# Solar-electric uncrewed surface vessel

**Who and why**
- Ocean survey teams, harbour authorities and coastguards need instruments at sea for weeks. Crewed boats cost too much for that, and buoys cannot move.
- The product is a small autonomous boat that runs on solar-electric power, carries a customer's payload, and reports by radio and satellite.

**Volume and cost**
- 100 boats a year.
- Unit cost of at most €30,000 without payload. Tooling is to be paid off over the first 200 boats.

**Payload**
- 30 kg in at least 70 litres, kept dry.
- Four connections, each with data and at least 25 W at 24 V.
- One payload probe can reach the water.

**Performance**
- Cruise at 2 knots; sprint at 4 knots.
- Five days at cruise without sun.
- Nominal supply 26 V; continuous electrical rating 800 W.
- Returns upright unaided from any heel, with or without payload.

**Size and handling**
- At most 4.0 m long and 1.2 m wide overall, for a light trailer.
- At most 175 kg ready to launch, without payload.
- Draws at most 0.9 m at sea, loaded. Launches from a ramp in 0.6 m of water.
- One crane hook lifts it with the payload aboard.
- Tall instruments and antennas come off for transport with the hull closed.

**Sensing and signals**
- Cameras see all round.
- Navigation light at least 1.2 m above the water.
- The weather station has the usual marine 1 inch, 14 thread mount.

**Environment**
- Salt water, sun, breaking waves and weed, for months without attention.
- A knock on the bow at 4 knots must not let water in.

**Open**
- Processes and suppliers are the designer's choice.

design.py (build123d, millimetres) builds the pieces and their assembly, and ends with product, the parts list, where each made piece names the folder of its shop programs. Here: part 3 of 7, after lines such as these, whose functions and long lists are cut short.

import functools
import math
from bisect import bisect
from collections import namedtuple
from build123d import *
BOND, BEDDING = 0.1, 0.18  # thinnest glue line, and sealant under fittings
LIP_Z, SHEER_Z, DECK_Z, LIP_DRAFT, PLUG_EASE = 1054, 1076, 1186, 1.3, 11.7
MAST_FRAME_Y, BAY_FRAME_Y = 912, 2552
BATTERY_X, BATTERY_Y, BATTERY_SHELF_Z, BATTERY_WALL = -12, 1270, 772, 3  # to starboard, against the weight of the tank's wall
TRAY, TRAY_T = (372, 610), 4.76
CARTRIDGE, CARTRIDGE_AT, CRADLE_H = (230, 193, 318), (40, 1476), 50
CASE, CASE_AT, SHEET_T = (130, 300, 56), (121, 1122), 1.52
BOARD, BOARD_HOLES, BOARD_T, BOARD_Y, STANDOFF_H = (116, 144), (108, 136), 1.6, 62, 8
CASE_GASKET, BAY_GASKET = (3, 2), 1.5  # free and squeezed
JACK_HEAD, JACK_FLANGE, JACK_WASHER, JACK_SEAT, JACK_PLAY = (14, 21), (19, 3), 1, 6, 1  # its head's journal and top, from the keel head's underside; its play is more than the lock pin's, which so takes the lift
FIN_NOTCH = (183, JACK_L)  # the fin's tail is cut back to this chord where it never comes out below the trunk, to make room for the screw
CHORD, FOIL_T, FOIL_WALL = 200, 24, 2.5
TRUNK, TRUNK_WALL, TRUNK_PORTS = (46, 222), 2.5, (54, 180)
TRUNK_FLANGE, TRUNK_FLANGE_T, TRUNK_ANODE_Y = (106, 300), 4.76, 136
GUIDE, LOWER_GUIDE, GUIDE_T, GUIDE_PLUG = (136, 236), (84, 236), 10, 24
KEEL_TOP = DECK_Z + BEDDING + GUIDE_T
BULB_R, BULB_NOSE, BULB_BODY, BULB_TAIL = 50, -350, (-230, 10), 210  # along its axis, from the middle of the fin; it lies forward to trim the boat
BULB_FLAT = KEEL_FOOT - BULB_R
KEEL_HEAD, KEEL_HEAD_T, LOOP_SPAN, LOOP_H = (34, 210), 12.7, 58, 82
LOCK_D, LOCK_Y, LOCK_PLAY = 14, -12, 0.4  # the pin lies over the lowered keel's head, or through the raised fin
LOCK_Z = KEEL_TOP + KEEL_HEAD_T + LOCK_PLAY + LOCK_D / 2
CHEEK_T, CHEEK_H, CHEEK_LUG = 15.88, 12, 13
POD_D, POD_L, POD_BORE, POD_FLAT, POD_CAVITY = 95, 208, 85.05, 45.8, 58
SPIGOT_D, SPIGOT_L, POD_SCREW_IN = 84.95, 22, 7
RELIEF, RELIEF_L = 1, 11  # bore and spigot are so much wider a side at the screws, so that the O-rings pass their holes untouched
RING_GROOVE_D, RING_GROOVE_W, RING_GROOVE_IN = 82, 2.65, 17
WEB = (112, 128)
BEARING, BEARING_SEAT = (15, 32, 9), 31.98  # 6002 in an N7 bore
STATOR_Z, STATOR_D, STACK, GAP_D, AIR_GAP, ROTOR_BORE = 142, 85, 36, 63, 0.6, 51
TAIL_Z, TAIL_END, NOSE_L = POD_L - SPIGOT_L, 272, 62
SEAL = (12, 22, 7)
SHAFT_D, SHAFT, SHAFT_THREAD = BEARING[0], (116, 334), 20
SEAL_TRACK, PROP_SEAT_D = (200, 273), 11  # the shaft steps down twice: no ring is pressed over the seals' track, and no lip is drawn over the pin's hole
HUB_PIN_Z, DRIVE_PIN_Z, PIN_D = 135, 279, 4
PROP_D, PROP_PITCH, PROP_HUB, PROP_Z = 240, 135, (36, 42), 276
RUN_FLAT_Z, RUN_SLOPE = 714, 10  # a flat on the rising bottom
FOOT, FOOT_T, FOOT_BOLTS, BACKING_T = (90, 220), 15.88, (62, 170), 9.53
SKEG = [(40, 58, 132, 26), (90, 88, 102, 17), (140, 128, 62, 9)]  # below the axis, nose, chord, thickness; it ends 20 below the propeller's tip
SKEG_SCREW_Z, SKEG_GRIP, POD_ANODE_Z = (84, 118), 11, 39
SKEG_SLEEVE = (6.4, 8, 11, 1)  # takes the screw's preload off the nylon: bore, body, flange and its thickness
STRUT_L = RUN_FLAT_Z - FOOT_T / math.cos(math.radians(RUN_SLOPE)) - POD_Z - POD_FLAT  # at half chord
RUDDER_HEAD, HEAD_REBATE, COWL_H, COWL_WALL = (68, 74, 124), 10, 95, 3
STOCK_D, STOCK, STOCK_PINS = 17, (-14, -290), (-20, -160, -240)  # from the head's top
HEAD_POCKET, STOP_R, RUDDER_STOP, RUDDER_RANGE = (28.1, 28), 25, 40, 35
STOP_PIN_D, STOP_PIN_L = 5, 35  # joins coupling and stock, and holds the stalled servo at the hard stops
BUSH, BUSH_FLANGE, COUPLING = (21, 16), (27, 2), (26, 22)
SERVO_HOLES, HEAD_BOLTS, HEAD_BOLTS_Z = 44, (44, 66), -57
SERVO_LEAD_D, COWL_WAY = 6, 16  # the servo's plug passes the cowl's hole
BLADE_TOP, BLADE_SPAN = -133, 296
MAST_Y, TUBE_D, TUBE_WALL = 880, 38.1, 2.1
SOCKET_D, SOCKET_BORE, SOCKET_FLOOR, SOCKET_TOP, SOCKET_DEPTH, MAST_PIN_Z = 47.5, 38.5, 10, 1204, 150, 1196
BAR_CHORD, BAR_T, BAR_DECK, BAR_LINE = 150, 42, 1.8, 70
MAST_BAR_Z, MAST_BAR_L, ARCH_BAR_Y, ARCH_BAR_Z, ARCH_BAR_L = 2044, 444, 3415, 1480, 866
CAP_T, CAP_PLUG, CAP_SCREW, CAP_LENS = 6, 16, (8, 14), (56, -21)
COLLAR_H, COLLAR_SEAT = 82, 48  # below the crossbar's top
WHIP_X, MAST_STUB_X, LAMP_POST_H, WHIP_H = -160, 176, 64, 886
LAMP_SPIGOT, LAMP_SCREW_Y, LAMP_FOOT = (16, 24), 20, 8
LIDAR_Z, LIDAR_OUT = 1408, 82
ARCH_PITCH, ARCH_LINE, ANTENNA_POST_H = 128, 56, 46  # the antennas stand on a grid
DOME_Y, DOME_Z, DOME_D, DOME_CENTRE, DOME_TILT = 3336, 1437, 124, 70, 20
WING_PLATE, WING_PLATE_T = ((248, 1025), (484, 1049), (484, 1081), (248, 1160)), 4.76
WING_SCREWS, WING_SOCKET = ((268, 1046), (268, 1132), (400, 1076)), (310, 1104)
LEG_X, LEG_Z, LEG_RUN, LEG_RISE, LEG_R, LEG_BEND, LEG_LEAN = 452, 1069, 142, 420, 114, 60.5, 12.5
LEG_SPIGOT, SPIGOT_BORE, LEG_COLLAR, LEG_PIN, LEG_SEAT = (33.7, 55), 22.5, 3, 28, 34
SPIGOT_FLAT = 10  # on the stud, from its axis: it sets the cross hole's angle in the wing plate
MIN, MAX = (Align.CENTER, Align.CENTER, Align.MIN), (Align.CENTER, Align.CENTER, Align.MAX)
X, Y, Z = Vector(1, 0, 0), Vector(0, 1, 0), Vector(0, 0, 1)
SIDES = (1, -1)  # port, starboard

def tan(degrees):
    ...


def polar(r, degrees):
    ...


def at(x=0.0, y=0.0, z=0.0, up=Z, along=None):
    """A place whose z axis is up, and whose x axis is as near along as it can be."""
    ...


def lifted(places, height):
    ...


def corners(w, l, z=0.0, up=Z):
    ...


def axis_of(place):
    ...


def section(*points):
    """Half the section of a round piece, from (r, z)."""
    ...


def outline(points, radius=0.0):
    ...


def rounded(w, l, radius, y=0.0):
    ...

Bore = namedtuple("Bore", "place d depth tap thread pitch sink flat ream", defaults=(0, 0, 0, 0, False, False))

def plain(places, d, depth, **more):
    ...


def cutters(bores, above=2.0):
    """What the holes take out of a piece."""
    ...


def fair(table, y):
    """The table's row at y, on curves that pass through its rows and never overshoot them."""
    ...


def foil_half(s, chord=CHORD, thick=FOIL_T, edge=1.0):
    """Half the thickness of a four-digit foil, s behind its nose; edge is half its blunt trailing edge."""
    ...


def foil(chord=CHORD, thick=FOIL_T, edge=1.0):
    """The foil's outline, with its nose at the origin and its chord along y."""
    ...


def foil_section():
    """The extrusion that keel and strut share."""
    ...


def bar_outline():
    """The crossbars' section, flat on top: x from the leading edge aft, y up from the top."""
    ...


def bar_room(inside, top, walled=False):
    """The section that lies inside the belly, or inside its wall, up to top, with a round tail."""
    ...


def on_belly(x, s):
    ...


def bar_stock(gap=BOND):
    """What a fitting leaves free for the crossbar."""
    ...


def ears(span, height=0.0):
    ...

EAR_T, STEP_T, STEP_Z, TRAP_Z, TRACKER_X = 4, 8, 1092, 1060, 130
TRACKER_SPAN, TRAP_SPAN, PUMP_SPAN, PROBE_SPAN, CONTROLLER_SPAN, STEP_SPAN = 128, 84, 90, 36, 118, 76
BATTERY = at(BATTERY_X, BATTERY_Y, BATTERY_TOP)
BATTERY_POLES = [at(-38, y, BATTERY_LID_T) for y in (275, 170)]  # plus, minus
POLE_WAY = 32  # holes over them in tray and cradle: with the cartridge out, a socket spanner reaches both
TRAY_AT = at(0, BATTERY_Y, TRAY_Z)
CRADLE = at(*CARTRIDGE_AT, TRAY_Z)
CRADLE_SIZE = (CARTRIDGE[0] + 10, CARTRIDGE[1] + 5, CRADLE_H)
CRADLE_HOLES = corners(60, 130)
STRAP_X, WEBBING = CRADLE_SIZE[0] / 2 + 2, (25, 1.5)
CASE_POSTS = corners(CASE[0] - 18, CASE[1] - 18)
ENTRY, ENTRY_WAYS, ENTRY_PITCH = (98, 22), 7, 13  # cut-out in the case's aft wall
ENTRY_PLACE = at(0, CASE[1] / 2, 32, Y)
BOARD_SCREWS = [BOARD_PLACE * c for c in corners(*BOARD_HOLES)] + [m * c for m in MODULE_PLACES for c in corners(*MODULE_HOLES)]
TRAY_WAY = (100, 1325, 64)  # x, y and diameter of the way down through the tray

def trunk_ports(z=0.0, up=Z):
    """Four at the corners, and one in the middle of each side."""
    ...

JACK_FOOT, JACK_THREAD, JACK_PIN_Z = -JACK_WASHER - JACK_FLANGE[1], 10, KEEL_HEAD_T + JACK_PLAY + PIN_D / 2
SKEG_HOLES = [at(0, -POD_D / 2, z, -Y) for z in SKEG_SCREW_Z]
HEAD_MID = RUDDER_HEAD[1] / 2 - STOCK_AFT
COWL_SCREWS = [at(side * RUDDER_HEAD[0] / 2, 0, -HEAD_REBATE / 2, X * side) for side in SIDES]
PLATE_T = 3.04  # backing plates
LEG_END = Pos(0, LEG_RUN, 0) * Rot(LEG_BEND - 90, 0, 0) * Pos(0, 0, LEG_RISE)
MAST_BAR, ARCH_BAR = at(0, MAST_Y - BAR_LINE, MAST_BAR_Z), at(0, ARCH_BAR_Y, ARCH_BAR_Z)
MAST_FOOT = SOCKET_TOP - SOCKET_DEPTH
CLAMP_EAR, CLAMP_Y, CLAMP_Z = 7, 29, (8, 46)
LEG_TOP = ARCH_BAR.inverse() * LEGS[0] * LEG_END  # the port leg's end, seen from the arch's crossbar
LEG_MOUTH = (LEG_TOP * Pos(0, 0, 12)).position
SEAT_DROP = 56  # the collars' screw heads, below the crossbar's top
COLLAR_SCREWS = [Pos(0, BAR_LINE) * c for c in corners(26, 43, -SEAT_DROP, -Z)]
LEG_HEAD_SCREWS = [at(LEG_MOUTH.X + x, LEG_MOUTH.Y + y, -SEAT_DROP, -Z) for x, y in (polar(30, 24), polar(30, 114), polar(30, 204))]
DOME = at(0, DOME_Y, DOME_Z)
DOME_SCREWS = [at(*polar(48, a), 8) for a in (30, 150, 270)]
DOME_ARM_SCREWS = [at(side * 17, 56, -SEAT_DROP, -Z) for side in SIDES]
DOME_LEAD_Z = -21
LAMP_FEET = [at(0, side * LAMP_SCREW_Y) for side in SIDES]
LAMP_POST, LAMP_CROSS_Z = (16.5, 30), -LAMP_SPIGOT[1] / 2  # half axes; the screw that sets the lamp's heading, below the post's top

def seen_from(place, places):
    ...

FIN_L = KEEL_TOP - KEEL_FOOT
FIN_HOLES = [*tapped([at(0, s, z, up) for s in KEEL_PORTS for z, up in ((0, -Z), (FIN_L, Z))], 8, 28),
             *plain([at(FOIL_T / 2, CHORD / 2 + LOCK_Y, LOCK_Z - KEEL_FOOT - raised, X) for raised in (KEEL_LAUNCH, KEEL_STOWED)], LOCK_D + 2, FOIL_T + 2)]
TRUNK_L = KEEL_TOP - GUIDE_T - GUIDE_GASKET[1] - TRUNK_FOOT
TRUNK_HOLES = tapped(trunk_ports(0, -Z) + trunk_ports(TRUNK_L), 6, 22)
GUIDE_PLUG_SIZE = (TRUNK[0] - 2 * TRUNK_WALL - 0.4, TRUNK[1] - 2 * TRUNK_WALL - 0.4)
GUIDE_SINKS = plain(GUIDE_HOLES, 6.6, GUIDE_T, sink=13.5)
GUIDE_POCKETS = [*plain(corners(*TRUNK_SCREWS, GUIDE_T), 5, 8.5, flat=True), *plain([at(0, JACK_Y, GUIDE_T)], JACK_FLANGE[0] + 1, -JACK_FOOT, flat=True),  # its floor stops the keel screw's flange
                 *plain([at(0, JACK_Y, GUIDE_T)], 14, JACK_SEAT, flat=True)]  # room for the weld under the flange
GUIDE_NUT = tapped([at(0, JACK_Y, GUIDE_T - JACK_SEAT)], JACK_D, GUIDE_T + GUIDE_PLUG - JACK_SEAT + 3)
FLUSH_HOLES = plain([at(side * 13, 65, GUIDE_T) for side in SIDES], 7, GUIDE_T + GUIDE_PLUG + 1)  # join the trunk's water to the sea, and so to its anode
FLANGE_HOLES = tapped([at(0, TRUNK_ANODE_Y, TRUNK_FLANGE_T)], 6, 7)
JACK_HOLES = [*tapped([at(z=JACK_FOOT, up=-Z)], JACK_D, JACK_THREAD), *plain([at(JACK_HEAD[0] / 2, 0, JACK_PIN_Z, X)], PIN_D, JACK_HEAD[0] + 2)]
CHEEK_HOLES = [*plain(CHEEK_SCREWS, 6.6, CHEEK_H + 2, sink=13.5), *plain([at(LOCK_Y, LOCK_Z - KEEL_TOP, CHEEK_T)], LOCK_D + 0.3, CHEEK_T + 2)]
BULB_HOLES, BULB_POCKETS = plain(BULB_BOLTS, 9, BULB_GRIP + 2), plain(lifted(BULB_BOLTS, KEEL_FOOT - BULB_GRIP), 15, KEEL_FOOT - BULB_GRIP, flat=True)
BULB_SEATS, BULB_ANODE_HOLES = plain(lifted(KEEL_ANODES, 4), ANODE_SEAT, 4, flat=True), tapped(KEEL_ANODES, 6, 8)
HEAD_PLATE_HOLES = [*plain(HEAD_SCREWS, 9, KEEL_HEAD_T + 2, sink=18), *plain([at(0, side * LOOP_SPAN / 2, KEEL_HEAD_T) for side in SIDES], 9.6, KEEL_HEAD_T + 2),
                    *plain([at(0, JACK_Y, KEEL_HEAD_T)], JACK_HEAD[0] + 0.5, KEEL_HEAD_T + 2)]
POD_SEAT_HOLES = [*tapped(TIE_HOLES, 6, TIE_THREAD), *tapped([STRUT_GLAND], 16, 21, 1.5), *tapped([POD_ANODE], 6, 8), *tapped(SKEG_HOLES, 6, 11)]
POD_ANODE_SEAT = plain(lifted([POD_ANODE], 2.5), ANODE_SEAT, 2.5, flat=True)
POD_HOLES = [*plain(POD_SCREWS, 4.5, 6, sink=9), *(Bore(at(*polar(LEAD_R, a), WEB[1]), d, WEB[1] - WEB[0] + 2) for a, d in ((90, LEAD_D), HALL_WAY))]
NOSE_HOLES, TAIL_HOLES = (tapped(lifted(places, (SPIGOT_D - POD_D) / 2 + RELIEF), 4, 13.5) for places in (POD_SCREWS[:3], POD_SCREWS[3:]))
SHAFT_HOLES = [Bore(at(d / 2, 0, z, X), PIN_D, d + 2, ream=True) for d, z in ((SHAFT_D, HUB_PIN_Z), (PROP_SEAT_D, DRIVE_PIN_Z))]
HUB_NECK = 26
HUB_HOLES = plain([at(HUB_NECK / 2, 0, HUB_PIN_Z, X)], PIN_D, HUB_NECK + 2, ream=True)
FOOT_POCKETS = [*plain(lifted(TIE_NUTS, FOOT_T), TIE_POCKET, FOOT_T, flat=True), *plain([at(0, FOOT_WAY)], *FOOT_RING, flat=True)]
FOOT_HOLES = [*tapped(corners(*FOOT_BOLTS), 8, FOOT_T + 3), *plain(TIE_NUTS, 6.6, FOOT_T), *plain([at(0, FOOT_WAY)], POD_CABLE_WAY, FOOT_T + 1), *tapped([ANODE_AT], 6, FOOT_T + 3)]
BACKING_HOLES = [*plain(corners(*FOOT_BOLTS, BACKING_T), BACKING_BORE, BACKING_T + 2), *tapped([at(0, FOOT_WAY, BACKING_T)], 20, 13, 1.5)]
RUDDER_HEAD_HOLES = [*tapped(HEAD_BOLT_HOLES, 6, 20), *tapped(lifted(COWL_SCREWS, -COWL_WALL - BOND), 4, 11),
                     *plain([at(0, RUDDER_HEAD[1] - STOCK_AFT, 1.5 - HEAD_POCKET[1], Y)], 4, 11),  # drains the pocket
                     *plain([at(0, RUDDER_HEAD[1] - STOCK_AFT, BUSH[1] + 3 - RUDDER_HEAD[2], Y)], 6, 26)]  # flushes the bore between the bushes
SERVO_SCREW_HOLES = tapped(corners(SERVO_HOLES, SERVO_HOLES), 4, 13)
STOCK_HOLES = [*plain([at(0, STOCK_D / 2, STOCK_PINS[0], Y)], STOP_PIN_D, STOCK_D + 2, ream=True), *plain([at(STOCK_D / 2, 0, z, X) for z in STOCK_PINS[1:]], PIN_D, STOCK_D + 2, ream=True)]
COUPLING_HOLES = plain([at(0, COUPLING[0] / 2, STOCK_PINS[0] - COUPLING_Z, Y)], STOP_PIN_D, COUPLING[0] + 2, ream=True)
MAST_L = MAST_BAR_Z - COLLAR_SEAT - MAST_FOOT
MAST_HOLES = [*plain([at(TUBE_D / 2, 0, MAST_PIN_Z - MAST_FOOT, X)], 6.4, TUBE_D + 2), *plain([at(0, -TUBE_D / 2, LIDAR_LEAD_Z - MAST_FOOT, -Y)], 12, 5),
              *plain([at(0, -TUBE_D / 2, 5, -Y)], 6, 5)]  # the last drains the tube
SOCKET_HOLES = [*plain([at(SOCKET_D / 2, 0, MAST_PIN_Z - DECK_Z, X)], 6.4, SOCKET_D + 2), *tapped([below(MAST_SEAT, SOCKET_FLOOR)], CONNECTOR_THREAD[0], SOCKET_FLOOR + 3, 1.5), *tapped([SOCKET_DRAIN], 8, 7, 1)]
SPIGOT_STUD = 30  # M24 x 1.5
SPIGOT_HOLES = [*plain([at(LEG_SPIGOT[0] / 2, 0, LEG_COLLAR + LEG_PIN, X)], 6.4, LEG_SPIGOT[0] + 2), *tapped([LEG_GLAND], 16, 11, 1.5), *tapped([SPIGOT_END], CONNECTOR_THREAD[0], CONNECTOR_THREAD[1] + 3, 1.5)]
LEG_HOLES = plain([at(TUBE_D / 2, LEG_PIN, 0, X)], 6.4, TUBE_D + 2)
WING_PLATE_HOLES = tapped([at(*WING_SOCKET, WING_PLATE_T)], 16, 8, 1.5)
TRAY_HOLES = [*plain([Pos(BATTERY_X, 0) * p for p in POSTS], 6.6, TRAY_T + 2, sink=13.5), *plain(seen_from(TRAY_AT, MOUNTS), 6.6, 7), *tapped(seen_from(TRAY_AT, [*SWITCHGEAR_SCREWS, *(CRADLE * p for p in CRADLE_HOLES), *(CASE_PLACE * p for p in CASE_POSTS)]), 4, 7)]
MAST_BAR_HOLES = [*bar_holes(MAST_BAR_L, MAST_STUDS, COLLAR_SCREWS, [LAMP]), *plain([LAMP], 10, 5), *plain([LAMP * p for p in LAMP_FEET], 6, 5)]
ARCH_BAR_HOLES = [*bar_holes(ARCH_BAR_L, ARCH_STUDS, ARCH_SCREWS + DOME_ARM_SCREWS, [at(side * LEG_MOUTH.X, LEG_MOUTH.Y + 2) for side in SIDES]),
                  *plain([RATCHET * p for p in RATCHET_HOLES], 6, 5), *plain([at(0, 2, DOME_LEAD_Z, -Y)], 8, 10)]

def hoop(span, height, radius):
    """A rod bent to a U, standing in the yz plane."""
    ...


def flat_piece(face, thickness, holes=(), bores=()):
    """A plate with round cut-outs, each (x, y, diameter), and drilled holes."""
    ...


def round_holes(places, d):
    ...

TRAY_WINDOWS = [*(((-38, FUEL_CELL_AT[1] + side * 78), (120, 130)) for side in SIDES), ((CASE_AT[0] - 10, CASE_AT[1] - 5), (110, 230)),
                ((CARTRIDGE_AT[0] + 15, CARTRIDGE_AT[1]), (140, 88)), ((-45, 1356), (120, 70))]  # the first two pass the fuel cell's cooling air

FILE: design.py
def tray_blank():
    with BuildSketch() as shape:
        add(rounded(*TRAY, 8))
        with Locations(*[(CARTRIDGE_AT[0] + side * (STRAP_X + WEBBING[1] / 2), CARTRIDGE_AT[1] - BATTERY_Y) for side in SIDES]):
            SlotOverall(WEBBING[0] + 8, 5, rotation=90, mode=Mode.SUBTRACT)
        for (x, y), size in TRAY_WINDOWS:
            with Locations((x, y - BATTERY_Y)):
                RectangleRounded(*size, 25, mode=Mode.SUBTRACT)
    return flat_piece(shape.sketch, TRAY_T, [(TRAY_WAY[0], TRAY_WAY[1] - BATTERY_Y, TRAY_WAY[2]), *round_holes(seen_from(TRAY_AT, [BATTERY * p for p in BATTERY_POLES]), POLE_WAY)])


def make_tray():
    with BuildPart() as tray:
        add(Pos(0, 0, -TRAY_T) * tray_blank())
        add(cutters(TRAY_HOLES), mode=Mode.SUBTRACT)
    return tray.part


SEAM = 0.1  # between two walls that are welded corner to corner


def pan(size, holes, closed=False):
    """A sheet with four walls folded up, each at an inside radius of one thickness. The walls of a closed one meet at the corners."""
    w, l, h = size
    r = 2 * SHEET_T
    with BuildPart() as folded:
        for plane, across, along in ((Plane.XZ, w, l), (Plane.YZ, l, w)):
            with BuildSketch(plane):
                add(rounded(across, 2 * h, r, h))
                add(rounded(across - 2 * SHEET_T, 2 * h, SHEET_T, h + SHEET_T), mode=Mode.SUBTRACT)
                with Locations((0, 2 * h)):
                    Rectangle(2 * across, 2 * h, mode=Mode.SUBTRACT)
            extrude(amount=along / 2 - r, both=True)
            if closed:
                with BuildSketch(plane):
                    with Locations(*[(side * (across - SHEET_T) / 2, (h + r + SHEET_T) / 2) for side in SIDES]):
                        Rectangle(SHEET_T, h - r - SHEET_T)
                extrude(amount=along / 2 - SHEET_T - SEAM, both=True)
        add(cutters([Bore(at(x, y), d, 1) for x, y, d in holes], 3), mode=Mode.SUBTRACT)
    return folded.part


CASE_HOLES = round_holes(CASE_POSTS, 4.5) + round_holes(BOARD_SCREWS, 4.2)
COVER = (CASE[0] + 4 * SHEET_T, CASE[1] + 4 * SHEET_T, 10)
CRADLE_CUT_OUTS = round_holes(CRADLE_HOLES, 4.5) + round_holes(seen_from(CRADLE, [BATTERY * p for p in BATTERY_POLES]), POLE_WAY)


def make_computer_case():
    with BuildPart() as case:
        add(pan(CASE, CASE_HOLES, closed=True))  # the corners' seams and reliefs are TIG-welded shut
        extrude(ENTRY_PLACE * Pos(0, 0, 1) * rounded(*ENTRY, 4), amount=-4, mode=Mode.SUBTRACT)
    return case.part


def make_case_gasket():
    with BuildSketch() as shape:
        add(rounded(*CASE[:2], 1))
        add(rounded(CASE[0] - 9, CASE[1] - 9, 1), mode=Mode.SUBTRACT)
    return flat_piece(shape.sketch, CASE_GASKET[0])


def make_computer_cover():
    return pan(COVER, round_holes(CASE_POSTS, 4.5))


def make_cradle():
    return pan(CRADLE_SIZE, CRADLE_CUT_OUTS)


def make_power_board():
    return flat_piece(rounded(*BOARD, 2), BOARD_T, round_holes(corners(*BOARD_HOLES), 3.2))


# ---------------------------------------------------------------- pieces: keel
@functools.cache
def trunk_section():
    with BuildSketch() as shape:
        RectangleRounded(*TRUNK, 6)
        with Locations(*trunk_ports()):
            Circle(6.5)
        fillet([v for v in shape.vertices() if abs(abs(v.X) - TRUNK[0] / 2) < 0.01 and abs(v.Y) < TRUNK_PORTS[1] / 2 + 7], 2)
        RectangleRounded(TRUNK[0] - 2 * TRUNK_WALL, TRUNK[1] - 2 * TRUNK_WALL, 3, mode=Mode.SUBTRACT)
        with Locations(*trunk_ports()):
            Circle(2.5, mode=Mode.SUBTRACT)
    return shape.sketch.face()


def make_keel_trunk():
    with BuildPart() as trunk:
        extrude(trunk_section(), amount=TRUNK_L)
        add(cutters(TRUNK_HOLES), mode=Mode.SUBTRACT)
    return trunk.part


def trunk_flange_outline():
    with BuildSketch() as shape:
        RectangleRounded(*TRUNK_FLANGE, 16)
        add(Face(trunk_section().outer_wire().offset_2d(0.15)), mode=Mode.SUBTRACT)
    return shape.sketch.face()


def make_trunk_flange():
    return flat_piece(trunk_flange_outline(), TRUNK_FLANGE_T, bores=FLANGE_HOLES)


def guide_slot(chord):
    """Half a millimetre round a fin that is cut back to that chord, opened at nose and tail for the cutter."""
    tail = chord - CHORD / 2 + (1 if chord == CHORD else 2)
    with BuildSketch() as slot:
        add(Pos(0, -CHORD / 2 - 0.5) * Face(foil(CHORD, FOIL_T + 1.2)))
        with Locations((0, 1 - CHORD / 2)):
            Rectangle(30, 8, mode=Mode.SUBTRACT)
        with Locations((0, tail - 6)):
            Rectangle(30, 40, align=(Align.CENTER, Align.MIN), mode=Mode.SUBTRACT)
        with Locations((0, (tail - 1 - CHORD / 2) / 2)):
            SlotOverall(tail + 1 + CHORD / 2, 12, rotation=90)
        with Locations((0, 7 - CHORD / 2)):
            Circle(8)
    return slot.sketch.face()


def guide(size, chord, holes):
    with BuildPart() as block:
        extrude(rounded(*size, 10), amount=GUIDE_T)
        extrude(rounded(*GUIDE_PLUG_SIZE, 5), amount=-GUIDE_PLUG)
        chamfer(block.faces().sort_by(Axis.Z)[0].edges(), 0.8)
        extrude(guide_slot(chord), amount=50, both=True, mode=Mode.SUBTRACT)
        add(cutters(GUIDE_SINKS + holes), mode=Mode.SUBTRACT)
    return block.part


def make_keel_guide():
    """The upper one, which is also the keel screw's nut."""
    return guide(GUIDE, FIN_NOTCH[0], GUIDE_POCKETS + GUIDE_NUT)


def make_lower_keel_guide():
    return guide(LOWER_GUIDE, CHORD, FLUSH_HOLES)

def keel_screw_head_blank():
    r, top, flange = JACK_HEAD[0] / 2, JACK_HEAD[1], JACK_FLANGE[0] / 2
    return turned((0, JACK_FOOT), (flange, JACK_FOOT), (flange, -JACK_WASHER), (r, -JACK_WASHER), (r, top - 1), (r - 1, top), (0, top))


def make_keel_screw_head():
    """The keel's head lies on its flange. The cross pin keeps it there, and takes a slotted crank."""
    with BuildPart() as head:
        add(keel_screw_head_blank())
        add(cutters(JACK_HOLES), mode=Mode.SUBTRACT)
    return head.part


def make_keel_fin():
    with BuildPart() as fin:
        extrude(foil_section(), amount=FIN_L, dir=Z)
        with Locations((0, FIN_NOTCH[0], FIN_L)):
            Box(FOIL_T, CHORD, FIN_NOTCH[1], align=(Align.CENTER, Align.MIN, Align.MAX), mode=Mode.SUBTRACT)
        add(cutters(FIN_HOLES), mode=Mode.SUBTRACT)
    return fin.part


def bulb_blank():
    fore, aft = BULB_BODY
    with BuildPart() as blank:
        with BuildSketch(Plane.XZ):
            with BuildLine():
                Bezier((0, BULB_NOSE), (0.6 * BULB_R, BULB_NOSE), (BULB_R, fore - 70), (BULB_R, fore))
                Line((BULB_R, fore), (BULB_R, aft))
                TangentArc((BULB_R, aft), (7, BULB_TAIL), tangent=(0, 1))
                Polyline((7, BULB_TAIL), (0, BULB_TAIL), (0, BULB_NOSE))
            make_face()
        revolve(axis=Axis.Z)
    return blank.part


def make_ballast_bulb():
    with BuildPart() as bulb:
        add(bulb_blank())
        split(bisect_by=Plane.XZ.offset(-BULB_FLAT))
        add(cutters(BULB_POCKETS + BULB_HOLES + BULB_SEATS + BULB_ANODE_HOLES), mode=Mode.SUBTRACT)
    return bulb.part


def keel_head_outline():
    return rounded(*KEEL_HEAD, 10)


def make_keel_head():
    return flat_piece(keel_head_outline(), KEEL_HEAD_T, bores=HEAD_PLATE_HOLES)


def make_lifting_loop():
    return hoop(LOOP_SPAN, LOOP_H, LOOP_SPAN / 2)


def cheek_blank():
    half, eye = KEEL_HEAD[1] / 2, LOCK_Z - KEEL_TOP
    with BuildSketch() as side:
        Polygon((-half, 0), (half, 0), (half, CHEEK_H - 3), (half - 6, CHEEK_H), (6 - half, CHEEK_H), (-half, CHEEK_H - 3), align=None)
        add(outline([(LOCK_Y - 34, 2), (LOCK_Y + 34, 2), (LOCK_Y + 7, eye + CHEEK_LUG), (LOCK_Y - 7, eye + CHEEK_LUG)]))
        fillet([v for v in side.vertices() if abs(v.X - LOCK_Y) < 40], 10)
    return flat_piece(side.sketch, CHEEK_T)


def make_lock_cheek():
    with BuildPart() as cheek:
        add(cheek_blank())
        add(cutters(CHEEK_HOLES), mode=Mode.SUBTRACT)
    return cheek.part


LOCK_SHANK, LOCK_THREAD, LOCK_KNOB, LOCK_FLATS = 68, 14, (18, 8), 16  # M8; a spanner holds the head while the nut is turned


def lock_pin_blank():
    r, (knob, high), end = LOCK_D / 2 - 0.05, LOCK_KNOB, -LOCK_SHANK - LOCK_THREAD
    with BuildPart() as pin:
        revolve(section((0, end), (3.2, end), (4, end + 0.8), (4, -LOCK_SHANK - 2), (3.1, -LOCK_SHANK - 2), (3.1, -LOCK_SHANK), (r - 1, -LOCK_SHANK), (r, 1 - LOCK_SHANK), (r, 0),
                        (knob / 2, 0), (knob / 2, high - 1), (knob / 2 - 1, high), (0, high)), Axis.Z)
    return pin.part


def lock_flats():
    return outline([polar(LOCK_FLATS / math.sqrt(3) + 0.001, 60 * k) for k in range(6)])


def make_lock_pin():
    with BuildPart() as pin:
        add(lock_pin_blank())
        extrude(lock_flats(), amount=2 * LOCK_SHANK, both=True, mode=Mode.INTERSECT)
    return pin.part


# ---------------------------------------------------------------- pieces: pod
def pod_housing_blank():
    r, bore, seat = POD_D / 2, POD_BORE / 2, BEARING_SEAT / 2
    with BuildPart() as blank:
        mouth = [(bore, RELIEF_L + 3.5), (bore + RELIEF, RELIEF_L + 0.5), (bore + RELIEF, 0.5), (bore + RELIEF + 0.5, 0)]
        revolve(section((r, 0), (r, POD_L), *((x, POD_L - z) for x, z in mouth[::-1]), (bore, STATOR_Z), (bore - 2, STATOR_Z), (bore - 2, WEB[1]), (seat + 0.5, WEB[1]), (seat, WEB[1] - 0.5),
                        (seat, WEB[1] - BEARING[2]), (13, WEB[1] - BEARING[2]), (13, WEB[0]), (POD_CAVITY / 2, WEB[0]), (POD_CAVITY / 2, SPIGOT_L + 1), (bore, SPIGOT_L + 1), *mouth), Axis.Z)
    return blank.part


def make_pod_housing():
    with BuildPart() as housing:
        add(pod_housing_blank())
        split(bisect_by=Plane.XZ.offset(-POD_FLAT))  # the strut's seat
        add(cutters(POD_SEAT_HOLES + POD_HOLES + POD_ANODE_SEAT), mode=Mode.SUBTRACT)
    return housing.part


def spigot_points(end, way):
    """An end cap's spigot with its O-ring groove, from the housing's end inward."""
    r, near, far = SPIGOT_D / 2, RING_GROOVE_IN - RING_GROOVE_W / 2, RING_GROOVE_IN + RING_GROOVE_W / 2
    return [(x, end + way * z) for x, z in ((POD_D / 2, 0), (r + RELIEF, 0), (r + RELIEF, RELIEF_L - 1), (r, RELIEF_L), (r, near), (RING_GROOVE_D / 2, near), (RING_GROOVE_D / 2, far), (r, far), (r, SPIGOT_L - 1), (r - 1, SPIGOT_L))]


def pod_nose_blank():
    with BuildPart() as blank:
        with BuildSketch(Plane.XZ):
            with BuildLine():
                Polyline((POD_D / 2, -12), *spigot_points(0, 1), (23, SPIGOT_L), (23, -25), (0, -25), (0, -NOSE_L))
                Bezier((0, -NOSE_L), (22, -NOSE_L), (POD_D / 2, -42), (POD_D / 2, -12))
            make_face()
        revolve(axis=Axis.Z)
    return blank.part


def make_pod_nose():
    with BuildPart() as nose:
        add(pod_nose_blank())
        add(cutters(NOSE_HOLES), mode=Mode.SUBTRACT)
    return nose.part


SEAL_BORE_Z = TAIL_END - 2 * SEAL[2] - 4


def pod_tail_blank():
    seat, back = BEARING_SEAT / 2, TAIL_Z + BEARING[2]
    with BuildPart() as blank:
        with BuildSketch(Plane.XZ):
            with BuildLine():
                Polyline((POD_D / 2, POD_L + 10), *spigot_points(POD_L, -1), (seat + 0.5, TAIL_Z), (seat, TAIL_Z + 0.5), (seat, back), (13, back), (13, back + 4), (9, back + 4), (9, SEAL_BORE_Z),
                         (SEAL[1] / 2, SEAL_BORE_Z), (SEAL[1] / 2, TAIL_END - 1), (SEAL[1] / 2 + 0.4, TAIL_END), (PROP_HUB[0] / 2 + 1, TAIL_END))
                Bezier((PROP_HUB[0] / 2 + 1, TAIL_END), (34, TAIL_END - 16), (POD_D / 2, POD_L + 30), (POD_D / 2, POD_L + 10))
            make_face()
        revolve(axis=Axis.Z)
    return blank.part


def make_pod_tail():
    with BuildPart() as tail:
        add(pod_tail_blank())
        add(cutters(TAIL_HOLES), mode=Mode.SUBTRACT)
    return tail.part


def shaft_blank(stock=0.0):
    """stock: what is left on the seals' track for grinding."""
    r, track, seat, (front, end), root = SHAFT_D / 2, SEAL[0] / 2 + stock, PROP_SEAT_D / 2, SHAFT, SHAFT[1] - SHAFT_THREAD
    with BuildPart() as blank:
        revolve(section((0, front), (r - 0.5, front), (r, front + 0.5), (r, SEAL_TRACK[0] - 3), (track, SEAL_TRACK[0] - 2 * stock), (track, SEAL_TRACK[1] - 4 * stock), (seat, SEAL_TRACK[1] + 2),
                        (seat, root - 1), (5, root), (4, root), (4, root + 2.5), (5, root + 2.5), (5, end - 1), (4, end), (0, end)), Axis.Z)  # M10
    return blank.part


def make_propeller_shaft():
    with BuildPart() as shaft:
        add(shaft_blank())
        add(cutters(SHAFT_HOLES), mode=Mode.SUBTRACT)
    return shaft.part


ROTOR_Z = (STATOR_Z - 2, STATOR_Z + STACK + 2)


def rotor_hub_blank():
    (a, b), bore, seat, end = ROTOR_Z, SHAFT_D / 2 + 0.01, ROTOR_BORE / 2 - 0.015, TAIL_Z - 0.1
    with BuildPart() as blank:  # its two noses bear on the bearings' inner rings, and pass the thrust on
        revolve(section((bore, WEB[1]), (10, WEB[1]), (10, WEB[1] + 2), (HUB_NECK / 2, WEB[1] + 2), (HUB_NECK / 2, a), (seat - 0.5, a), (seat, a + 0.5), (seat, b), (seat + 2.5, b), (seat + 2.5, b + 3),
                        (10, b + 3), (10, end), (bore, end)), Axis.Z)
    return blank.part


def make_rotor_hub():
    with BuildPart() as hub:
        add(rotor_hub_blank())
        add(cutters(HUB_HOLES), mode=Mode.SUBTRACT)
    return hub.part


# A blade's sections: share of the tip's radius, chord, thickness, and the sweep that sheds weed. Thick, since the nylon is unfilled
BLADE = [(0.1, 25, 16, 0), (0.25, 44, 15, 1), (0.45, 60, 11, 5), (0.65, 58, 8, 14), (0.82, 46, 5.4, 25), (0.93, 30, 3.4, 35), (0.98, 14, 2.2, 43)]


def make_propeller():
    d, length = PROP_HUB
    wires = []
    for share, chord, thick, swept in BLADE:
        r = math.sqrt((share * PROP_D / 2 + 2) ** 2 - swept ** 2)
        pitch = math.degrees(math.atan(PROP_PITCH / (math.pi * share * PROP_D)))
        wires.append(at(r, 0, length * 0.42, X, Z) * Rot(0, 0, -pitch) * Pos(0, swept - chord / 2) * foil(chord, thick, 0.5))
    blade = Solid.make_loft(wires)
    with BuildPart() as propeller:
        revolve(section((0, 0), (d / 2, 0), (d / 2, length - 12), (d / 2 - 5, length), (0, length)), Axis.Z)
        with PolarLocations(0, 2):
            add(blade)
        add(cutters(plain([at(z=length)], PROP_SEAT_D + 0.3, length + 1)), mode=Mode.SUBTRACT)
        Box(d - 5, PIN_D + 0.3, DRIVE_PIN_Z + PIN_D / 2 - PROP_Z, align=MIN, mode=Mode.SUBTRACT)  # for the drive pin
    return propeller.part


def make_pod_strut():
    with BuildPart() as strut:
        extrude(foil_section(), amount=STRUT_L + CHORD / 2, dir=Z)
        split(bisect_by=Plane(at(0, CHORD / 2, STRUT_L) * Rot(RUN_SLOPE, 0, 0)), keep=Keep.BOTTOM)
    return strut.part


def make_skeg():
    """Takes the ground ahead of the propeller, and is swept to shed weed. The screws' pockets are faired with putty."""
    seats = lifted(SKEG_HOLES, SKEG_GRIP - SKEG_SLEEVE[3])
    with BuildPart() as skeg:
        add(Solid.make_loft([at(0, -depth, nose, -Y) * foil(chord, thick, 1.5) for depth, nose, chord, thick in SKEG]))
        Cylinder(POD_D / 2 + 0.05, POD_L, align=MIN, mode=Mode.SUBTRACT)
        add(cutters([*plain(seats, SKEG_SLEEVE[1] + 0.4, SKEG_GRIP + 2), *plain(lifted(seats, 80), SKEG_SLEEVE[2] + 0.5, 80, flat=True)]), mode=Mode.SUBTRACT)
    return skeg.part


def make_pod_foot():
    with BuildPart() as foot:
        extrude(rounded(*FOOT, 20), amount=-FOOT_T)
        add(cutters(FOOT_POCKETS + FOOT_HOLES), mode=Mode.SUBTRACT)
    return foot.part


def pod_backing_blank():
    return flat_piece(rounded(*FOOT, 20), BACKING_T)


def make_pod_backing():
    with BuildPart() as backing:
        add(pod_backing_blank())
        add(cutters(BACKING_HOLES), mode=Mode.SUBTRACT)
    return backing.part


# ---------------------------------------------------------------- pieces: rudder
def head_outline(less=0.0):
    return rounded(RUDDER_HEAD[0] - 2 * less, RUDDER_HEAD[1] - 2 * less, 10 - less, HEAD_MID)


def head_pocket():
    """Room for the coupling, and the sector whose flanks stop its pin."""
    reach = 2 * STOP_R
    apex = -STOP_PIN_D / 2 / math.sin(math.radians(RUDDER_STOP))
    with BuildSketch() as sector:
        Polygon((0, apex), (reach * tan(RUDDER_STOP), apex + reach), (-reach * tan(RUDDER_STOP), apex + reach), align=None)
        Circle(STOP_R, mode=Mode.INTERSECT)
        fillet([v for v in sector.vertices() if v.Y > 5], 3.5)
        Circle(HEAD_POCKET[0] / 2)
    return sector.sketch.face()


def make_rudder_head():
    """Of acetal, as it stands in the sea round stainless steel. The sea lubricates the bushes."""
    depth = RUDDER_HEAD[2]
    with BuildPart() as head:
        extrude(Pos(0, 0, -depth) * head_outline(), amount=depth - HEAD_REBATE)
        extrude(head_outline(COWL_WALL + BOND), amount=-HEAD_REBATE)
        extrude(head_pocket(), amount=-HEAD_POCKET[1], mode=Mode.SUBTRACT)
        add(cutters([*plain([at()], BUSH[0], depth + 1), *RUDDER_HEAD_HOLES, *SERVO_SCREW_HOLES]), mode=Mode.SUBTRACT)
    return head.part


def make_rudder_cowl():
    with BuildPart() as cowl:
        extrude(Pos(0, 0, -HEAD_REBATE) * head_outline(), amount=COWL_H + HEAD_REBATE)
        fillet(cowl.faces().sort_by(Axis.Z)[-1].edges(), 6)
        extrude(Pos(0, 0, -HEAD_REBATE) * head_outline(COWL_WALL), amount=COWL_H + HEAD_REBATE - COWL_WALL, mode=Mode.SUBTRACT)
        add(cutters(plain(COWL_SCREWS, 4.5, 4) + plain([at(z=COWL_H)], COWL_WAY, 5)), mode=Mode.SUBTRACT)
    return cowl.part


def make_rudder_bush():
    bore, r, (flange, t) = STOCK_D / 2 + 0.1, BUSH[0] / 2 + 0.04, BUSH_FLANGE  # pressing closes the bore by what the seat is tight
    with BuildPart() as bush:
        revolve(section((bore, t), (flange / 2, t), (flange / 2, 0), (r, 0), (r, 0.6 - BUSH[1]), (r - 0.6, -BUSH[1]), (bore, -BUSH[1])), Axis.Z)
    return bush.part


def stock_blank():
    r, (top, end) = STOCK_D / 2, STOCK
    with BuildPart() as blank:
        revolve(section((0, top), (r - 0.5, top), (r, top - 0.5), (r, end + 1), (r - 1, end), (0, end)), Axis.Z)
    return blank.part


def make_rudder_stock():
    with BuildPart() as stock:
        add(stock_blank())
        add(cutters(STOCK_HOLES), mode=Mode.SUBTRACT)
    return stock.part


TANG = (6.1, 8)  # slot for the servo's tang


def coupling_blank():
    (d, h), bore = COUPLING, STOCK_D / 2 + 0.01
    with BuildPart() as blank:
        revolve(section((bore, 0), (d / 2 - 0.5, 0), (d / 2, 0.5), (d / 2, h - 0.5), (d / 2 - 0.5, h), (bore, h)), Axis.Z)
    return blank.part


def make_rudder_coupling():
    with BuildPart() as coupling:
        add(coupling_blank())
        with Locations((0, 0, COUPLING[1])):
            Box(2 * COUPLING[0], *TANG, align=MAX, mode=Mode.SUBTRACT)
        add(cutters(COUPLING_HOLES), mode=Mode.SUBTRACT)
    return coupling.part


# The rudder's sections: share of the span, chord, thickness, nose ahead of the stock.
RUDDER_BLADE = [(0, 160, 26, 38), (0.35, 154, 25, 35), (0.7, 138, 22, 27), (0.9, 118, 15, 15), (1, 92, 7, -2)]


def blade_hollow(share, wall=3):
    """Behind the stock."""
    chord, thick, nose = fair(RUDDER_BLADE, share)
    side = [(foil_half(y + nose, chord, thick, 0.8) - wall, y) for y in (STOCK_D + k * (0.74 * chord - nose - STOCK_D) / 2 for k in range(3))]
    return Pos(0, 0, BLADE_TOP - share * BLADE_SPAN) * outline([*side, *((-x, y) for x, y in side[::-1])]).outer_wire()


def make_rudder_blade():
    with BuildPart() as blade:
        add(Solid.make_loft([Pos(0, -nose, BLADE_TOP - share * BLADE_SPAN) * foil(chord, thick, 0.8) for share, chord, thick, nose in RUDDER_BLADE]))
        add(Solid.make_loft([blade_hollow(share) for share in (0.01, 0.35, 0.7, 0.86)], ruled=True), mode=Mode.SUBTRACT)
        add(cutters(plain([at(0, 22, BLADE_TOP), at(0, 60, BLADE_TOP)], 7, 5)), mode=Mode.SUBTRACT)  # the powder's way out, plugged with resin
        add(cutters([*plain([at(z=BLADE_TOP)], STOCK_D + 0.2, BLADE_TOP - STOCK[1] + 1, flat=True, sink=STOCK_D + 2), *plain([at(15, 0, z, X) for z in STOCK_PINS[1:]], PIN_D + 0.3, 30)]), mode=Mode.SUBTRACT)
    return blade.part


def make_rudder_backing():
    return flat_piece(rounded(HEAD_BOLTS[0] + 26, HEAD_BOLTS[1] + 26, 8), PLATE_T, round_holes(corners(*HEAD_BOLTS), 6.6))


# ---------------------------------------------------------------- pieces: mast and arch
def mast_socket_blank():
    r, bore, top, seat = SOCKET_D / 2, SOCKET_BORE / 2, SOCKET_TOP - DECK_Z, MAST_FOOT - DECK_Z
    with BuildPart() as blank:
        revolve(section((bore + 0.8, top), (r, top), (r, 3), (28, 3), (28, BOND), (r, BOND), (r, seat - SOCKET_FLOOR + 1), (r - 1, seat - SOCKET_FLOOR), (0, seat - SOCKET_FLOOR), (0, seat), (bore, seat), (bore, top - 0.8)), Axis.Z)
    return blank.part


def make_mast_socket():
    with BuildPart() as socket:
        add(mast_socket_blank())
        add(cutters(SOCKET_HOLES), mode=Mode.SUBTRACT)
    return socket.part


def make_mast_step():
    out = MAST_FRAME_Y - MAST_Y
    with BuildPart() as step:
        extrude(rounded(STEP_SPAN + 20, 40, 6), amount=STEP_T)
        with BuildSketch(Plane.XZ):
            with Locations((0, out)):
                Circle(30)
            with Locations((0, out / 2)):
                Rectangle(60, out)
        extrude(amount=20, both=True)
        with Locations(at(0, 0, out, Y)):
            Cylinder(SOCKET_D / 2 + 0.15, 50, mode=Mode.SUBTRACT)
        add(cutters(plain(ears(STEP_SPAN, STEP_T), 4.5, STEP_T)), mode=Mode.SUBTRACT)
    return step.part


def make_mast_tube():
    with BuildPart() as tube:
        with BuildSketch():
            Circle(TUBE_D / 2)
            Circle(TUBE_D / 2 - TUBE_WALL, mode=Mode.SUBTRACT)
        extrude(amount=MAST_L)
        add(cutters(MAST_HOLES), mode=Mode.SUBTRACT)
    return tube.part


@functools.cache
def bar_section():
    with BuildSketch() as shape:
        add(bar_outline())
        add(bar_room(0, -BAR_DECK, walled=True), mode=Mode.SUBTRACT)
    return shape.sketch.face()


def crossbar(length, holes):
    with BuildPart() as bar:
        extrude(Plane.YZ * bar_section(), amount=length / 2, both=True)
        add(cutters(holes, 4), mode=Mode.SUBTRACT)
    return bar.part


def make_mast_crossbar():
    return crossbar(MAST_BAR_L, MAST_BAR_HOLES)


def make_arch_crossbar():
    return crossbar(ARCH_BAR_L, ARCH_BAR_HOLES)


@functools.cache
def make_port_cap():
    with BuildPart() as cap:
        add(Solid.make_loft([Plane.YZ.offset(x) * face.outer_wire() for x, face in ((2.5, bar_room(0.01, -0.01)), (CAP_T - 1, bar_room(1, -1)), (CAP_T, bar_room(3, -3)))], ruled=True))
        extrude(Plane.YZ * bar_room(0.01, -0.01), amount=2.5, dir=X)
        extrude(Plane.YZ * bar_room(0.3, -BAR_DECK - 0.3, walled=True), amount=CAP_PLUG, dir=-X)
        extrude(Plane.YZ.offset(-1) * outline([(72, -8), (112, -8), (100, -21), (72, -32)], 3), amount=CAP_PLUG, dir=-X, mode=Mode.SUBTRACT)
        add(cutters([*plain([at(CAP_T, *CAP_LENS, X)], 12.2, CAP_T + CAP_PLUG + 1), *plain([on_belly(-CAP_SCREW[0], CAP_SCREW[1])], 2.3, 12)]), mode=Mode.SUBTRACT)
    return cap.part


def make_starboard_cap():
    with BuildPart() as cap:
        add(mirror(make_port_cap(), Plane.YZ, mode=Mode.PRIVATE))
    return cap.part


def collar(end, depth, centre, size, screws):
    """A socket, depth deep, for the tube that ends at end; it flares to an oval of that size on the crossbar's belly."""
    neck = end * Pos(0, 0, -depth)
    top, normal = Vector(*centre, -22), axis_of(end)
    rise, wires = normal * ((top.Z - neck.position.Z) / normal.Z), []
    for t, flare in ((0, 0), (0.25, 0.07), (0.5, 0.3), (0.75, 0.68), (1, 1.1)):
        place = at(*(neck.position + rise * t + (top - neck.position - rise) * t * t), normal * (1 - t) + Z * t, Y)
        wires.append(place * Wire.make_ellipse(*(23.5 + (s / 2 - 23.5) * flare + extra for s, extra in zip(size[::-1], (0.2, 0)))))
    with BuildPart() as socket:
        add(Solid.make_loft(wires))
        add(bar_stock(1), mode=Mode.SUBTRACT)
        add(Solid.extrude(socket.faces().sort_by(Axis.Z)[-1], Z * 3))  # a blunt rim in place of a feather edge
        with Locations(*screws):
            Cylinder(4.2, 24, align=MAX)  # seats for the screws' heads
        add(bar_stock(), mode=Mode.SUBTRACT)
        add(cutters([*plain([end * at(z=-depth, up=-Z)], TUBE_D + 0.2, depth, flat=True), *plain([end * at(up=-Z)], 28, 40, flat=True), *plain(screws, 4.5, 40)]), mode=Mode.SUBTRACT)
        with Locations(*screws):
            Cylinder(4, 40, align=MIN, mode=Mode.SUBTRACT)
    return socket.part


def make_mast_collar():
    return collar(at(0, BAR_LINE, -COLLAR_SEAT), COLLAR_H - COLLAR_SEAT, (0, BAR_LINE - 3), (74, 96), COLLAR_SCREWS)


@functools.cache
def make_port_leg_head():
    return collar(LEG_TOP, LEG_SEAT, (LEG_MOUTH.X - 3, LEG_MOUTH.Y + 14), (100, 104), LEG_HEAD_SCREWS)


def make_starboard_leg_head():
    with BuildPart() as head:
        add(mirror(make_port_leg_head(), Plane.YZ, mode=Mode.PRIVATE))
    return head.part


def make_lamp_post():
    """Two screws set it fore and aft on the crossbar, and one through its side sets the lamp in it."""
    top = at(z=LAMP_POST_H)
    with BuildPart() as post:
        with BuildSketch():
            Ellipse(*LAMP_POST)
            Circle(6.2, mode=Mode.SUBTRACT)
        extrude(amount=LAMP_POST_H)
        add(cutters([*plain([top], LAMP_SPIGOT[0] + 0.3, LAMP_SPIGOT[1] + 2, flat=True, sink=LAMP_SPIGOT[0] + 1.5), *plain([top * at(LAMP_POST[0], 0, LAMP_CROSS_Z, X)], 4.2, 10),
                     *plain(lifted(LAMP_FEET, LAMP_POST_H), 8, LAMP_POST_H - LAMP_FOOT, flat=True), *plain(lifted(LAMP_FEET, LAMP_FOOT), 4.5, LAMP_FOOT)]), mode=Mode.SUBTRACT)
    return post.part


def make_antenna_post():
    with BuildPart() as post:
        revolve(section((6.2, 0), (22, 0), (22, ANTENNA_POST_H), (6.2, ANTENNA_POST_H), (6.2, ANTENNA_POST_H - 6), (16, ANTENNA_POST_H - 16), (16, 16), (6.2, 6)), Axis.Z)
    return post.part


LIDAR_BOX, LIDAR_H = 55.5, 40


def make_lidar_bracket():
    with BuildPart() as bracket:
        extrude(rounded(LIDAR_BOX + 5, LIDAR_BOX + 5, 7, -LIDAR_OUT), amount=LIDAR_H)
        extrude(Pos(0, 0, 12) * rounded(26, LIDAR_OUT - 30, 2, -LIDAR_OUT / 2), amount=LIDAR_H - 12)
        Cylinder(TUBE_D / 2 + 3, CLAMP_Z[1] + 7, align=MIN)
        for z in CLAMP_Z:
            extrude(Pos(0, 0, z - 7) * rounded(2 * CLAMP_EAR, 22, 2, CLAMP_Y - 4), amount=14)
        with Locations((0, 20, sum(CLAMP_Z) / 2)):
            Box(60, 40, CLAMP_Z[1] - CLAMP_Z[0] - 14, mode=Mode.SUBTRACT)  # two straps behind the mast
        Cylinder(TUBE_D / 2 + 0.02, 200, mode=Mode.SUBTRACT)
        with Locations((0, 30, 0)):
            Box(2, 30, 200, mode=Mode.SUBTRACT)  # the slit
        extrude(Pos(0, 0, LIDAR_H) * rounded(LIDAR_BOX + 0.3, LIDAR_BOX + 0.3, 5, -LIDAR_OUT), amount=-28, mode=Mode.SUBTRACT)
        add(cutters([*plain([at(CLAMP_EAR, CLAMP_Y, z, X) for z in CLAMP_Z], 4.5, 16), *plain([at(0, 16 - LIDAR_OUT, 0, -Z)], 10, 14),
                     *plain([Pos(0, -LIDAR_OUT) * c for c in corners(43, 43, 0, -Z)], 3.4, 14)]), mode=Mode.SUBTRACT)
    return bracket.part


def make_dome_bracket():
    """In the coordinates of the arch's crossbar."""
    y, z = DOME_Y - ARCH_BAR_Y, DOME_Z - ARCH_BAR_Z
    screws = seen_from(ARCH_BAR, [DOME * p for p in DOME_SCREWS])
    with BuildPart() as bracket:
        with Locations((0, y, z)):
            Cylinder(DOME_D / 2 + 1, 29, align=MIN)
        chamfer(bracket.edges().sort_by(Axis.Z)[-1], 2)
        with BuildSketch(Plane.YZ):
            add(outline([(y + 50, z), (-12, z), (6, -SEAT_DROP), (68, -SEAT_DROP), (68, -20), (20, z + 29), (y + 50, z + 29)], 3))
        extrude(amount=27, both=True)
        add(bar_stock(), mode=Mode.SUBTRACT)
        with BuildSketch(Plane.XY.offset(z)):
            with Locations((0, y)):
                Circle(DOME_D / 2 - 3)
            with Locations(*[(p.position.X, p.position.Y) for p in screws]):
                Circle(12, mode=Mode.SUBTRACT)
        extrude(amount=26, mode=Mode.SUBTRACT)  # hollow, round three bosses
        add(cutters([*plain([at(0, 10, DOME_LEAD_Z, Y)], 8, 60), *plain(DOME_ARM_SCREWS, 4.5, 20), *plain(screws, 4.5, 9), *plain(lifted(screws, 21), 9, 21, flat=True)]), mode=Mode.SUBTRACT)
    return bracket.part


def wing_plate_blank():
    with BuildSketch() as keyed:
        Circle(12.15)
        with Locations((0, SPIGOT_FLAT + 0.05)):
            Rectangle(30, 5, align=(Align.CENTER, Align.MIN), mode=Mode.SUBTRACT)
    with BuildSketch() as shape:
        add(outline(WING_PLATE, 6))
        add(Pos(LEG_X, LEG_Z) * Rot(0, 0, LEG_LEAN) * keyed.sketch, mode=Mode.SUBTRACT)
    return flat_piece(shape.sketch, WING_PLATE_T, [(x, z, 6.6) for x, z in WING_SCREWS])


def make_wing_plate():
    with BuildPart() as plate:
        add(wing_plate_blank())
        add(cutters(WING_PLATE_HOLES), mode=Mode.SUBTRACT)
    return plate.part


def leg_spigot_blank():
    r, end = LEG_SPIGOT[0] / 2, LEG_COLLAR + LEG_SPIGOT[1]
    with BuildPart() as blank:
        revolve(section((7.25, -SPIGOT_STUD), (11, -SPIGOT_STUD), (12, 1 - SPIGOT_STUD), (12, -2.5), (10.9, -2.5), (10.9, 0), (TUBE_D / 2 - 0.3, 0), (TUBE_D / 2 - 0.3, LEG_COLLAR), (r, LEG_COLLAR), (r, end - 2), (r - 1, end),
                        (SPIGOT_BORE / 2, end), (SPIGOT_BORE / 2, 8), (7.25, 8)), Axis.Z)
    return blank.part

def make_leg_spigot():
    with BuildPart() as spigot:
        add(leg_spigot_blank())
        with Locations((0, -SPIGOT_FLAT)):
            Box(TUBE_D, 5, SPIGOT_STUD, align=(Align.CENTER, Align.MAX, Align.MAX), mode=Mode.SUBTRACT)
        add(cutters(SPIGOT_HOLES), mode=Mode.SUBTRACT)
    return spigot.part


def make_arch_leg():
    with BuildPart() as leg:
        with BuildLine() as path:
            FilletPolyline((0, 0, 0), (0, LEG_RUN, 0), LEG_END.position, radius=LEG_R)
        with BuildSketch(Plane.XZ):
            Circle(TUBE_D / 2)
            Circle(TUBE_D / 2 - TUBE_WALL, mode=Mode.SUBTRACT)
        sweep(path=path.line)
        add(cutters(LEG_HOLES), mode=Mode.SUBTRACT)
    return leg.part


# ---------------------------------------------------------------- bought: fasteners
def turned(*points):
    with BuildPart() as part:
        revolve(section(*points), Axis.Z)
    return part.part


def shank(d, length, top=0.0):
    return [(0, -length), (0.4 * d, -length), (d / 2, 0.1 * d - length), (d / 2, top)]


def socket_screw(points, key, top, depth):
    with BuildPart() as screw:
        revolve(section(*points, (0, top)), Axis.Z)
        with BuildSketch(Plane.XY.offset(top)):
            RegularPolygon(key / 2, 6, major_radius=False)
        extrude(amount=-depth, mode=Mode.SUBTRACT)
    return screw.part


@functools.cache
def make_cap_screw(d, length):
    head, key = {4: (7, 3), 6: (10, 5), 8: (13, 6)}[d]
    return socket_screw([*shank(d, length), (head / 2, 0), (head / 2, 0.9 * d), (0.45 * head, d)], key, d, 0.55 * d)


@functools.cache
def make_button_screw(d, length):
    head, key = {3: (5.7, 2), 4: (7.6, 2.5), 5: (9.5, 3), 6: (10.5, 4)}[d]
    return socket_screw([*shank(d, length), (head / 2, 0), (head / 2, 0.08 * d), (0.45 * head, 0.22 * d), (0.35 * head, 0.42 * d), (0.62 * key, 0.55 * d)], key, 0.55 * d, 0.33 * d)


@functools.cache
def make_countersunk_screw(d, length):
    return socket_screw([*shank(d, length, -0.62 * d), (1.12 * d, 0)], {4: 2.5, 6: 4, 8: 5}[d], 0, 0.44 * d)


@functools.cache
def make_tapping_screw(d, length):
    with BuildPart() as screw:
        revolve(section((0, -length), (0.1 * d, -length), (d / 2, 0.8 * d - length), (d / 2, 0), (0.95 * d, 0), (0.95 * d, 0.48 * d), (0.62 * d, 0.83 * d), (0, 0.83 * d)), Axis.Z)
        with Locations((0, 0, 0.83 * d)):
            with PolarLocations(0, 2, angular_range=180):
                Box(d, 0.22 * d, 0.45 * d, align=MAX, mode=Mode.SUBTRACT)
    return screw.part


def hexagon(flats, height, bore=0.0, more=()):
    """A hexagon with chamfered corners, and a round section added to it."""
    with BuildPart() as nut:
        with BuildSketch():
            RegularPolygon(flats / 2, 6, major_radius=False)
        extrude(amount=height)
        revolve(section((0, 0), (flats / 2, 0), (0.6 * flats, 0.08 * flats), (0.6 * flats, height - 0.08 * flats), (flats / 2, height), (0, height)), Axis.Z, mode=Mode.INTERSECT)
        if more:
            revolve(section(*more), Axis.Z)
        if bore:
            Cylinder(bore / 2, 200, mode=Mode.SUBTRACT)
    return nut.part


@functools.cache
def make_lock_nut(d):
    flats, high, all_high = {4: (7, 3.2, 5), 5: (8, 4.7, 6.2), 6: (10, 5.2, 7), 8: (13, 6.8, 9.2), 10: (16, 8.4, 11.4)}[d]
    return hexagon(flats, high, d, [(0, high - 0.1), (0.47 * flats, high - 0.1), (0.4 * flats, all_high), (0, all_high)])


@functools.cache
def make_thin_nut(d):
    return hexagon(1.5 * d, d / 2, d)


def make_flange_nut():
    return hexagon(13, 11, 8, [(0, 0), (8.9, 0), (8.9, 1.4), (6.5, 2.6), (0, 2.6)])


WASHERS = {4: (4.3, 9, 0.8), 5: (5.3, 10, 1), 6: (6.4, 12, 1.6), 10: (10.5, 20, 2)}


@functools.cache
def make_sleeve(bore, outside, z0, z1):
    return turned((bore / 2, z0), (outside / 2, z0), (outside / 2, z1), (bore / 2, z1))


def make_washer(d):
    return make_sleeve(*WASHERS[d][:2], 0, WASHERS[d][2])


RIVET_HEAD = 1


@functools.cache
def make_rivet_nut(closed=False):
    """M5 with a flat head; a closed one keeps the water out."""
    end = [(3.5, -19), (0, -19), (0, -17), (2.5, -17)] if closed else [(3.5, -12), (2.5, -12)]
    return turned((2.8, RIVET_HEAD), (5, RIVET_HEAD), (5, 0), (3.5, 0), *end, (2.5, -6.5), (2.8, -6.5))


@functools.cache
def make_grommet(hole, bore, panel):
    """Pushed in from one side; a tapered lip catches behind the panel."""
    r, out = hole / 2, hole / 2 + 2
    return turned((bore / 2, 2), (out - 1, 2), (out, 1), (out, 0), (r, 0), (r, -panel), (r + 0.8, -panel), (r - 0.4, -panel - 2), (bore / 2, -panel - 2))


@functools.cache
def make_panel_nut(d):
    return hexagon(d + 3, 3, d)


def make_spring_pin(d, length):
    with BuildPart() as pin:
        add(make_pin(d, length))
        Cylinder(0.3 * d, length, align=MIN, mode=Mode.SUBTRACT)
        with Locations((d / 2, 0, 0)):
            Box(d, 0.3, length, align=MIN, mode=Mode.SUBTRACT)
    return pin.part


@functools.cache
def make_pin(d, length):
    return turned((0, 0), (0.4 * d, 0), (d / 2, 0.1 * d), (d / 2, length - 0.1 * d), (0.4 * d, length), (0, length))


def make_rod(d, length):
    return turned(*shank(d, length), (0, 0))


@functools.cache
def make_o_ring(bore, cord):
    with BuildPart() as o_ring:
        Torus((bore + cord) / 2, cord / 2)
    return o_ring.part


@functools.cache
def make_post(d, flats, height, stud):
    """A male-female hexagon standoff."""
    with BuildPart() as post:
        add(hexagon(flats, height, more=[*shank(d, stud, 0.5), (0, 0.5)]))
        add(cutters(plain([at(z=height)], d, 2.5 * d, flat=True)), mode=Mode.SUBTRACT)
    return post.part


@functools.cache
def make_gland(d, thread):
    flats, top = {16: (19, 25), 20: (25, 27)}[d]
    return hexagon(flats, 3.5, 0.6 * d, [(0, -thread), (d / 2, -thread), (d / 2, 5.5), (0.555 * flats, 5.5), (0.555 * flats, top - 6), (0.4 * flats, top), (0, top)])


# ---------------------------------------------------------------- bought: pod and rudder
WINDING = 5.5


def make_stator():
    with BuildPart() as stack:
        add(make_sleeve(GAP_D, STATOR_D, 0, STACK))
        with PolarLocations(GAP_D / 2, 18):
            Box(2.4, 1.2, STACK, align=MIN, mode=Mode.SUBTRACT)
    return stack.part
